Hand-over note: customer visit, live-cell imaging laboratory

They need a sterile, single-use glass-bottom culture dish of the 35 mm class, with a loose lid. Cells grow in it for days in a humid incubator and are then viewed from below through oil objectives. They would take 1,000,000 a year.

**Viewing**
- The objectives are corrected for cover glass to ISO 8255-1 No. 1.5: 0.16 to 0.19 mm thick, index 1.5255.
- Clear view at least 12 mm across.
- Underside of the glass no more than 0.5 mm above the surface the dish stands on, but never touching it.

**Filling**
- Normal fill 2 ml, with at least 4 mm of free wall above it.
- A scarce sample of 0.2 ml must stay over the window.
- At least 5 cm² of floor area, window included.
- No leaks. Cells and medium should be kept away from anything that could harm them.

**What it must fit**
- Racks and stage pockets for dishes 35 to 38 mm outside and 10 to 12 mm high without the lid.
- A second stage plate with a plain 34 mm hole, in which the dish must hang.

**Handling**
- Gloved fingers closing on the sides must pick up the dish, not just its lid.
- The lid goes on at any rotation, comes off with less than 0.1 N, lets incubator gas in all round and keeps falling dust out.
- Filled dishes stand five high without sliding off each other.
- Whole dish under 5 g, since every one is burnt as clinical waste.

**Environment**
- 4 to 50 °C, mostly 37 °C. The outside gets wiped with 70% ethanol. No autoclave at their end.

The designer's answer:

**What the window decides**

The forces here are tiny, so the microscope, the fingers and the stage plate set the shape. I start at the glass.

The glass could be laid in from above, on a ledge. Its underside must be within 0.5 mm of the bench, so the ledge and its clearance would have to share that 0.5 mm. The ledge would be a weak skin, and its glue would face the cells. A floor made entirely of glass avoids the ledge, but 0.2 ml over the required 5 cm² is a film 0.4 mm deep, with nothing to keep it over the viewed spot. So I take a plastic floor with a hole and close the hole from below. The floor's thickness then makes a well.

The well is 15 mm across at its upper corner, before rounding, and 1.35 mm deep. It narrows at 15 degrees to 14.3 mm at the glass. That holds about 0.23 ml, enough for the scarce sample, and the view exceeds 12 mm.

The floor runs from 0.3 to 1.9 mm above the bench. The glass, 20 mm across and 0.17 mm thick, seats at 0.55 mm, so its underside is at 0.38 mm. That is also 0.08 mm inside the floor's own underside, so the floor shields it. A foot rim 0.6 mm wide carries the dish.

With 2 ml in the dish, the liquid stands about 4.2 mm above the glass and presses with 41 Pa. On a 14.3 mm window that is 0.007 N. Strength doesn't govern the glass, so its thickness can follow the optics.

**Glue that must stretch and stay away from cells**

Glue is the only fastener and the only seal. A land 0.5 mm wide surrounds the well, and the glue bed outside it is 0.1 mm deeper. The land levels the glass, sets the glue thickness and dams the glue from the sample. The glue laps the glass by about 2.3 mm all round.

The thickness matters because polystyrene expands by about 70 millionths per kelvin and this glass by about 7. From 20 to 50 °C, at a radius of 10 mm, the difference is 63e-6 × 30 × 10 = 0.02 mm. Across 0.1 mm of glue that is a shear strain of 0.2, so I specify a flexible UV-curing medical adhesive. A line of 0.02 mm would see a strain of 1.

The recess is 20.5 mm across at the bed and opens at 45 degrees. At the level of the glass's upper edge this leaves 0.35 mm all round for cutting scatter and placing.

**A ring for fingers and for the 34 mm hole**

A plain cylinder 35 mm across would need a lid of about 37.4 mm, with 0.5 mm of gap and 0.7 mm of wall each side. The racks would accept it, but fingers would meet the lid first, and a 35 mm cylinder can't enter a 34 mm hole.

So the base gets a grip ring, 36 mm across at its lower edge, from 3.2 to 5.2 mm above the bench. The lid sits above it and is narrower. The ring's underside is a flat shoulder that hangs on the stage plate. Below it the body is 33.6 mm across, which leaves 0.2 mm a side in the hole. If the collar's 31.6 mm ran straight down, the dish could slide 1.2 mm sideways, and the shoulder, flat out to 35.8 mm, would drop off one edge.

That makes the lower wall about 2.7 mm thick. I consider coring it from below: a groove 1 mm wide and 2 mm deep at 31 mm mean diameter saves about 195 mm³, or 0.2 g. It would take the foot's place and catch immersion oil and ethanol. The mass limit can be met without it, so the wall stays solid.

The rest follows inwards. The lid is 34.2 mm outside with a 0.7 mm skirt, so 32.8 mm inside. The collar is 31.3 mm across at the rim and 31.6 mm at its root. The bore is 28.7 mm at the mouth and 28.2 mm at the floor. The base is 10.2 mm high.

**A lid that never seals**

A flat lid resting on a flat rim would shut the gas out. Three lugs, 0.6 mm high, hang from the lid's ceiling and land on the rim, so the lid needs no alignment. The closed skirt stops 0.5 mm above the ring. The openings are matched: about 53 mm² over the rim, 52 mm² at the narrowest part of the skirt gap and 52 mm² under the skirt's edge. Gas has to rise inside the skirt and turn over the rim, a path that falling dust can't follow.

A bare skirt pushed aside would touch the collar and close the gap there. Six tapered ribs inside the skirt hold it off. They are 0.3 mm high at the rim, so the lid can move 0.2 mm towards a rib, or 0.25 mm between two, and at least 0.25 mm of the 0.5 mm gap stays open. The ribs run out into the skirt lower down, so the rim can't catch on them as the lid goes on.

For stacking, the lid's top carries a raised rim 0.5 mm high. The foot of the next dish, 31.5 mm across, stands inside it with 0.25 mm a side. The heel outside the foot is 0.7 mm up, so it clears the raised rim by 0.2 mm and the foot alone carries. Three vents through the foot let air under the dish.

**Moulding a million**

Base and lid are injection moulded in clear medical polystyrene. It is transparent, tolerates a 70% ethanol wipe if little moulding stress is left in it, and can be sterilised by irradiation in the bag. The base is plasma treated inside so that cells attach.

The base's tool parts at the top of the grip ring, and the side walls taper both ways from there. The thick lower wall needs a deep gate to pack it, 3.5 by 1.8 mm, on a small flat on the ring so that the stub stays inside the ring's circle. I estimate 14 s of cooling. A million shots at 14 s is 3,900 hours of cooling alone, so more than one cavity is sensible.

The lid parts at its skirt's edge and is gated there, which keeps the top clear. Its walls run from 0.7 to 0.9 mm.

The window is a disc cut from drawn sheet, in D 263 M, a borosilicate glass made for cover glasses. It is inert and clear, and has the index that the objectives expect. The commoner borosilicate 3.3 doesn't. Glass sheet and adhesive are bought in.

**Assembly, upside down**

The treated base lies inverted in a nest. A closed bead of about 13 microlitres goes outside the land. The glass is set by vacuum cup, pressed over the lap only, and cured with UV through the glass. A million a year is one dish every 32 s round the clock, so the number of nests has to be worked out from the cure time. After inspection the dish is turned upright, gets its lid, is bagged and irradiated.

**Check against the brief**

- **Glass thickness:** met, 0.17 mm nominal, bought as No. 1.5 to ISO 8255-1, which keeps it within 0.16 to 0.19 mm.
- **Glass index:** met, 1.5255 in D 263 M. Grade 3.3, at about 1.47, would cost sharpness with oil objectives.
- **Clear view:** met, 14.3 mm against 12 mm.
- **Glass height:** met as drawn, 0.38 mm against 0.5 mm and clear of the bench. That leaves 0.12 mm for a floor that bows upwards, to be measured on mouldings.
- **2 ml fill:** met, with about 5.5 mm of free wall against 4 mm.
- **0.2 ml sample:** met at rest, in a 0.23 ml well. The margin is thin, so whether it stays there while the dish is carried is to be tested.
- **Floor area:** met, 5.9 cm² inside the corner radius against 5 cm².
- **Leaks:** to be tested. The weld line opposite the gate crosses the glue bed, and the thick wall may sink.
- **Contact with cells:** to be tested. The land is a dam and no seal, so medium may creep to the glue, which must itself be harmless.
- **Racks and pockets:** met at 36 mm outside (35 to 38) and 10.2 mm high (10 to 12). Across the gate flat the ring measures 35.7 mm.
- **34 mm hole:** met. The shoulder keeps about 0.7 mm of overlap with the dish pushed aside, and over 0.4 mm at the gate flat.
- **Picking up the dish:** met for fingers that reach the ring, whose top is 5.2 mm above the bench. Fingers closing wholly above it take only the lid, so where gloved hands close is to be tested; if it is higher, the ring must rise and the lid's skirt be shortened to match. With the lid centred the ring stands 0.9 mm proud, or about 0.6 mm at the gate flat, which is 17.7 mm from the centre. Pushed fully aside, the lid reaches 17.1 + 0.25 = 17.35 mm, and the ring is still 0.65 mm proud, or 0.3 mm at the gate flat. On a 35 mm ring with its flat at 17.2 mm, the lid would overhang the flat by 0.15 mm.
- **Lid rotation, gas and dust:** rotation is met. Gas all round is met: with the lid pushed aside, the ribs keep at least 0.25 mm open between skirt and collar. Dust, gas exchange and evaporation are to be tested.
- **Lid force:** met dry, at its weight of 0.013 N against 0.1 N. A wet lid can cling, so that case is to be tested.
- **Five-high stack:** met for sliding, which the raised rim stops. Tipping is to be tested, and wet dishes may cling here too.
- **Mass:** met, 4.5 g against 5 g.
- **Sterility:** to be tested on bagged dishes after irradiation.
- **4 to 50 °C and ethanol wipe:** polystyrene softens only near 90 °C, so 50 °C is met for base and lid. Glue life over temperature cycles and against ethanol and immersion oil is to be tested, and so are wiped mouldings, which may craze where stress remains. The polystyrene must not meet strong solvents or an autoclave.

design.py (build123d, millimetres) builds the pieces and their assembly, and ends with product, the parts list, where each made piece names the folder of its shop programs. Its other words: bodies: what moves as one, the first standing still; joins: how the copies of a body hold; joints: a tree, each at 0 in the pose drawn; after: joints that move first; loose: taken away before the rest moves; stops: copies that meet at the end of a range; order: each copy with the way it comes from, and how far; show: about six seconds of the product at work; yearly: how many are made in a year; spec: the ratings, loads, sizes and flows of such a product; turn: leaves its place by turning.

FILE: design.py
from math import cos, radians, sin, sqrt, tan

from build123d import *

DRAFT = 1
SLOPE = tan(radians(DRAFT))
FINE_R, EDGE_R, CORNER_R = 0.1, 0.25, 0.4

# Base. Ring and height suit stage holders and racks for the standard "dish 35", which take 35 to 38.
BASE_H = 10.2
RING_D, RING_BOTTOM, RING_TOP = 36, 3.2, 5.2  # diameter at the lower edge; the underside is a flat shoulder
GATE_FLAT_Y = 17.7  # flat on the back of the ring, beyond the lid's reach; the gate's stub stays inside the ring's circle
BODY_D = 33.6  # the thickened lower body is solid and lies below the ring that the fingers take; a deep gate packs it
RIM_D, COLLAR_D = 31.3, 31.6
MOUTH_D, BORE_D = 28.7, 28.2
FLOOR_TOP = 1.9
WELL_D, WELL_TAPER = 15, 15
FLOOR_BOTTOM = 0.3  # keeps the glass off the bench
FOOT_D, FOOT_W, FOOT_DRAFT = 31.5, 0.6, 10  # stands on bench, holder or the lid below, inside its rim
HEEL_Z = 0.7  # clears the rim of the lid below, so that the foot alone carries
FOOT_VENTS, FOOT_VENT_W = 3, 3  # gaps that let air under a stacked dish
RECESS_D, RECESS_DEPTH = 20.5, 0.35  # glue bed under the floor, with a 45 degree lead-in
LAND_W = 0.5  # land round the well: it levels the glass, sets the glue line and dams the glue
GLUE_LINE = 0.1  # flexible UV-curing medical adhesive; it seals, and takes the unequal expansion
BED_Z = FLOOR_BOTTOM + RECESS_DEPTH
LAND_Z = BED_Z - GLUE_LINE

# Cover glass
GLASS_D = 20  # laps the glue bed by 2.3 all round; its edge is under the floor
GLASS_T = 0.17  # No. 1.5 to ISO 8255-1

LID_D, LID_H = 34.2, 6.5
SKIRT_T = 0.7
STEP_Z, STEP_W, STEP_H = 3, 0.15, 0.45
STACK_RIM_W, STACK_RIM_H = 0.9, 0.5
TOP_T = 0.9
LUGS, LUG_START = 3, -62
LUG_W, LUG_R, LUG_INNER_D = 0.7, 0.2, 27.6
VENT_GAP = 0.6  # height of the lugs; the closed skirt ends 0.5 above the ring
RIBS, RIB_INNER_R, RIB_OUTER_R = 6, 15.52, 16.6  # wedges that hold the skirt off the collar, with 0.2 of play
RIB_ROOT, RIB_W = 0.2, 0.9  # they start inside the ceiling
RIB_H, RIB_END_R, RIB_END_W = 1.8, 16.3, 0.3  # they run out into the skirt, so that the rim can't catch on them
CEILING_Z = LID_H - STACK_RIM_H - TOP_T

LEAN = 19.5
ALONG_LID = BASE_H / sin(radians(LEAN)) - LID_D / 2
HALF_CHORD = sqrt((LID_D / 2 - SKIRT_T) ** 2 - ALONG_LID ** 2)
LID_X = sqrt((RIM_D / 2) ** 2 - HALF_CHORD ** 2) + ALONG_LID * cos(radians(LEAN))
LID_Z = LID_D / 2 * sin(radians(LEAN))

LIFT = 12
CLOSED_Z = BASE_H + VENT_GAP - CEILING_Z
ARM = 1 / (2 * tan(radians(LEAN / 2)))
SWING_CENTRE = [LID_X / 2 + ARM * (LID_Z - CLOSED_Z), 0, (LID_Z + CLOSED_Z) / 2 - ARM * LID_X]


def corners(sketch, *points):
    """The corners of a section that lie at the given (r, z)."""
    return [sketch.vertices().sort_by_distance((*point, 0))[0] for point in points]


def make_base():
    foot_slope = tan(radians(FOOT_DRAFT))
    land_r = WELL_D / 2 - (FLOOR_TOP - LAND_Z) * tan(radians(WELL_TAPER))
    well_edge = (WELL_D / 2, FLOOR_TOP)
    floor_corner = (BORE_D / 2, FLOOR_TOP)
    rim_inner, rim_outer = (MOUTH_D / 2, BASE_H), (RIM_D / 2, BASE_H)
    collar_root = (COLLAR_D / 2, RING_TOP)
    ring_top = (RING_D / 2 + (RING_TOP - RING_BOTTOM) * SLOPE, RING_TOP)
    ring_edge = (RING_D / 2, RING_BOTTOM)
    ring_root = (BODY_D / 2, RING_BOTTOM)
    heel = (BODY_D / 2 - (RING_BOTTOM - HEEL_Z) * SLOPE, HEEL_Z)
    foot_inner_root = (FOOT_D / 2 - FOOT_W - FLOOR_BOTTOM * foot_slope, FLOOR_BOTTOM)
    foot_outer_root = (FOOT_D / 2 + HEEL_Z * foot_slope, HEEL_Z)
    with BuildPart() as base:
        with BuildSketch(Plane.XZ) as section:
            Polygon(
                (land_r, LAND_Z), (land_r + LAND_W, LAND_Z), (land_r + LAND_W + GLUE_LINE, BED_Z),
                (RECESS_D / 2, BED_Z), (RECESS_D / 2 + RECESS_DEPTH, FLOOR_BOTTOM),
                foot_inner_root, (FOOT_D / 2 - FOOT_W, 0), (FOOT_D / 2, 0), foot_outer_root,
                heel, ring_root, ring_edge, ring_top,
                collar_root, rim_outer, rim_inner, floor_corner, well_edge,
                align=None)
            fillet(corners(section, floor_corner, collar_root), CORNER_R)
            fillet(corners(section, well_edge, heel, foot_outer_root), EDGE_R)
            fillet(corners(section, ring_root, ring_edge, foot_inner_root), FINE_R)
        revolve(axis=Axis.Z)
        # Vents through the foot
        with BuildSketch():
            with PolarLocations((FOOT_D - FOOT_W) / 2, FOOT_VENTS):
                Rectangle(FOOT_VENT_W, FOOT_VENT_W)
        extrude(amount=FLOOR_BOTTOM, taper=FOOT_DRAFT, mode=Mode.SUBTRACT)
        # Gate flat, with the ring's draft
        split(bisect_by=Plane((0, GATE_FLAT_Y, RING_TOP), z_dir=(0, 1, -SLOPE)), keep=Keep.BOTTOM)
    return base.part


def make_cover_glass():
    with BuildPart() as glass:
        with BuildSketch():
            Circle(GLASS_D / 2)
        extrude(amount=GLASS_T)
    return glass.part


def make_lid():
    mouth_r = LID_D / 2 - SKIRT_T
    step_r = mouth_r - STEP_Z * SLOPE
    ceiling_r = mouth_r - STEP_W - (CEILING_Z - STEP_H) * SLOPE
    top_r = LID_D / 2 - LID_H * SLOPE
    top_z = LID_H - STACK_RIM_H
    ceiling_corner = (ceiling_r, CEILING_Z)
    rim_outer, rim_inner = (top_r, LID_H), (top_r - STACK_RIM_W, LID_H)
    rim_root = (top_r - STACK_RIM_W - STACK_RIM_H * tan(radians(FOOT_DRAFT)), top_z)
    with BuildPart() as lid:
        with BuildSketch(Plane.XZ) as section:
            Polygon(
                (0, CEILING_Z), ceiling_corner, (step_r - STEP_W, STEP_Z + STEP_H), (step_r, STEP_Z), (mouth_r, 0),
                (LID_D / 2, 0), rim_outer, rim_inner, rim_root, (0, top_z),
                align=None)
            fillet(corners(section, rim_outer, rim_inner, ceiling_corner), EDGE_R)
            fillet(corners(section, rim_root), FINE_R)
        revolve(axis=Axis.Z)
        # Vent lugs: they run out into the skirt and land on the base's rim.
        lug_end = ceiling_r + SKIRT_T
        with BuildSketch(Plane.XY.offset(CEILING_Z)):
            with PolarLocations((LUG_INNER_D / 2 + lug_end) / 2, LUGS, LUG_START):
                SlotOverall(lug_end - LUG_INNER_D / 2, LUG_W)
        extrude(amount=-VENT_GAP, taper=FOOT_DRAFT)
        lug_soles = lid.faces().filter_by(Plane.XY).group_by(Axis.Z)[1]
        fillet(lug_soles.edges().filter_by(GeomType.LINE), LUG_R)
        # Ribs inside the skirt, clear of the lugs
        rib_t = RIB_OUTER_R - RIB_INNER_R
        with Locations((0, 0, CEILING_Z + RIB_ROOT)):
            with PolarLocations(RIB_INNER_R, RIBS, LUG_START + 180 / RIBS):
                Wedge(rib_t, RIB_H, RIB_W,
                      RIB_END_R - RIB_INNER_R, (RIB_W - RIB_END_W) / 2, rib_t, (RIB_W + RIB_END_W) / 2,
                      rotation=(-90, 0, 0), align=(Align.MIN, Align.MIN, Align.CENTER))
    return lid.part


if __name__ == "__main__":
    assembly = Compound(children=[
        Location((0, 0, 0)) * make_base(),  # Base-1
        Location((0, 0, LAND_Z - GLASS_T)) * make_cover_glass(),  # Cover glass-1
        Location((LID_X, 0, LID_Z), (0, LEAN, 0)) * make_lid(),  # Lid-1
    ])

# Handling: nothing latches or rubs, so the hand feels only weights (N).
LID_WEIGHT, DISH_WEIGHT = 0.013, 0.044
SWING_FORCE = LID_WEIGHT * sin(radians(LEAN / 2))
GRIP_Z = 4  # up the skirt, where fingers 8 wide clear the ring of the closed dish
BY_THE_SKIRT = {"grip": "Lid-1", "hold": "Base-1", "source": "worked",
                "at": [LID_X + GRIP_Z * sin(radians(LEAN)), -LID_D / 2, LID_Z + GRIP_Z * cos(radians(LEAN))]}
BY_THE_RING = {"grip": "Base-1", "at": [0, -RING_D / 2, (RING_BOTTOM + RING_TOP) / 2], "source": "worked"}

product = {
    "name": "Glass-bottom culture dish, 35 mm",
    "yearly": 1000000,
    "pieces": {
        # The base is plasma treated inside and the bagged dish is irradiated; neither is a step here
        "Base": {"folder": "base", "material": "PS medical", "finish": "clear"},
        "Cover glass": {"folder": "cover_glass", "material": "borosilicate glass D 263 M", "finish": "clear"},
        "Lid": {"folder": "lid", "material": "PS medical", "finish": "clear"},
    },
    "bodies": {"dish": ["Base-1", "Cover glass-1"], "lid": ["Lid-1"]},
    "joins": [["Cover glass-1", "Base-1", "glue"]],
    "joints": [{"name": "lid", "type": "turn-slide", "on": "dish", "moves": "lid", "at": SWING_CENTRE,
                "axis": [0, 0, 1], "about": [0, -1, 0], "range": {"slide": [0, LIFT], "turn": [0, LEAN]},
                "after": {"lid.slide": LIFT}, "loose": True}],
    "stops": [{"joint": "lid.slide", "at": 0, "between": ["Lid-1", "Base-1"]}],
    "order": [
        {"put": ["Base-1"]},
        {"put": ["Cover glass-1"], "from": [0, 0, -1], "travel": 5},
        {"put": ["Lid-1"], "from": [0, 0, 1], "travel": LIFT},
    ],
    "show": [
        {"move": {"lid.slide": LIFT}, "seconds": 0.8},
        {"move": {"lid.turn": LEAN}, "seconds": 1.2},
        {"move": {"lid.slide": 0}, "seconds": 1.2},
        {"move": {"lid.slide": LIFT}, "seconds": 1.2},
        {"move": {"lid.turn": 0}, "seconds": 1},
        {"move": {"lid.slide": 0}, "seconds": 0.8},
    ],
    "spec": {
        "mates": [["Base-1", "dish 35"]],
        # The land lies between the sample and the glue; ethanol means a wipe with 70%
        "wetted": ["Base-1", "Cover glass-1"], "meets": ["water", "ethanol"], "range_c": [4, 50], "grams": 4.5,
        "acts": [
            {"act": "pick up the leaning lid", "joint": "lid.slide", "from": 0, "to": LIFT,
             "curve": [[0, LID_WEIGHT], [LIFT, LID_WEIGHT]], **BY_THE_SKIRT},
            {"act": "carry the lid over the dish", "joint": "lid.turn", "from": 0, "to": LEAN,
             "curve": [[0, SWING_FORCE], [LEAN, -SWING_FORCE]], **BY_THE_SKIRT},
            {"act": "lower the lid onto its lugs", "joint": "lid.slide", "from": LIFT, "to": 0, "after": {"lid.turn": LEAN},
             "curve": [[LIFT, -LID_WEIGHT], [0, -LID_WEIGHT]], **BY_THE_SKIRT},
            {"act": "lift", "mate": "bench", "from": 0, "to": LIFT,
             "curve": [[0, DISH_WEIGHT], [LIFT, DISH_WEIGHT]], **BY_THE_RING},
            # It stands on its foot in a pocket for dish 35, or hangs by the ring's flat underside in a bore of 34.
            {"act": "set the dish into the stage holder", "mate": "stage holder for dish 35", "from": RING_BOTTOM, "to": 0,
             "curve": [[RING_BOTTOM, -DISH_WEIGHT], [0, -DISH_WEIGHT]], **BY_THE_RING},
            {"act": "stack the dish on another", "mate": "lid of the same dish", "from": STACK_RIM_H, "to": 0,
             "curve": [[STACK_RIM_H, -DISH_WEIGHT], [0, -DISH_WEIGHT]], **BY_THE_RING},
            {"act": "lift the lid off the dish", "joint": "lid.slide", "from": 0, "to": LIFT, "after": {"lid.turn": LEAN},
             "curve": [[0, LID_WEIGHT], [LIFT, LID_WEIGHT]], **BY_THE_SKIRT},
        ],
    },
}
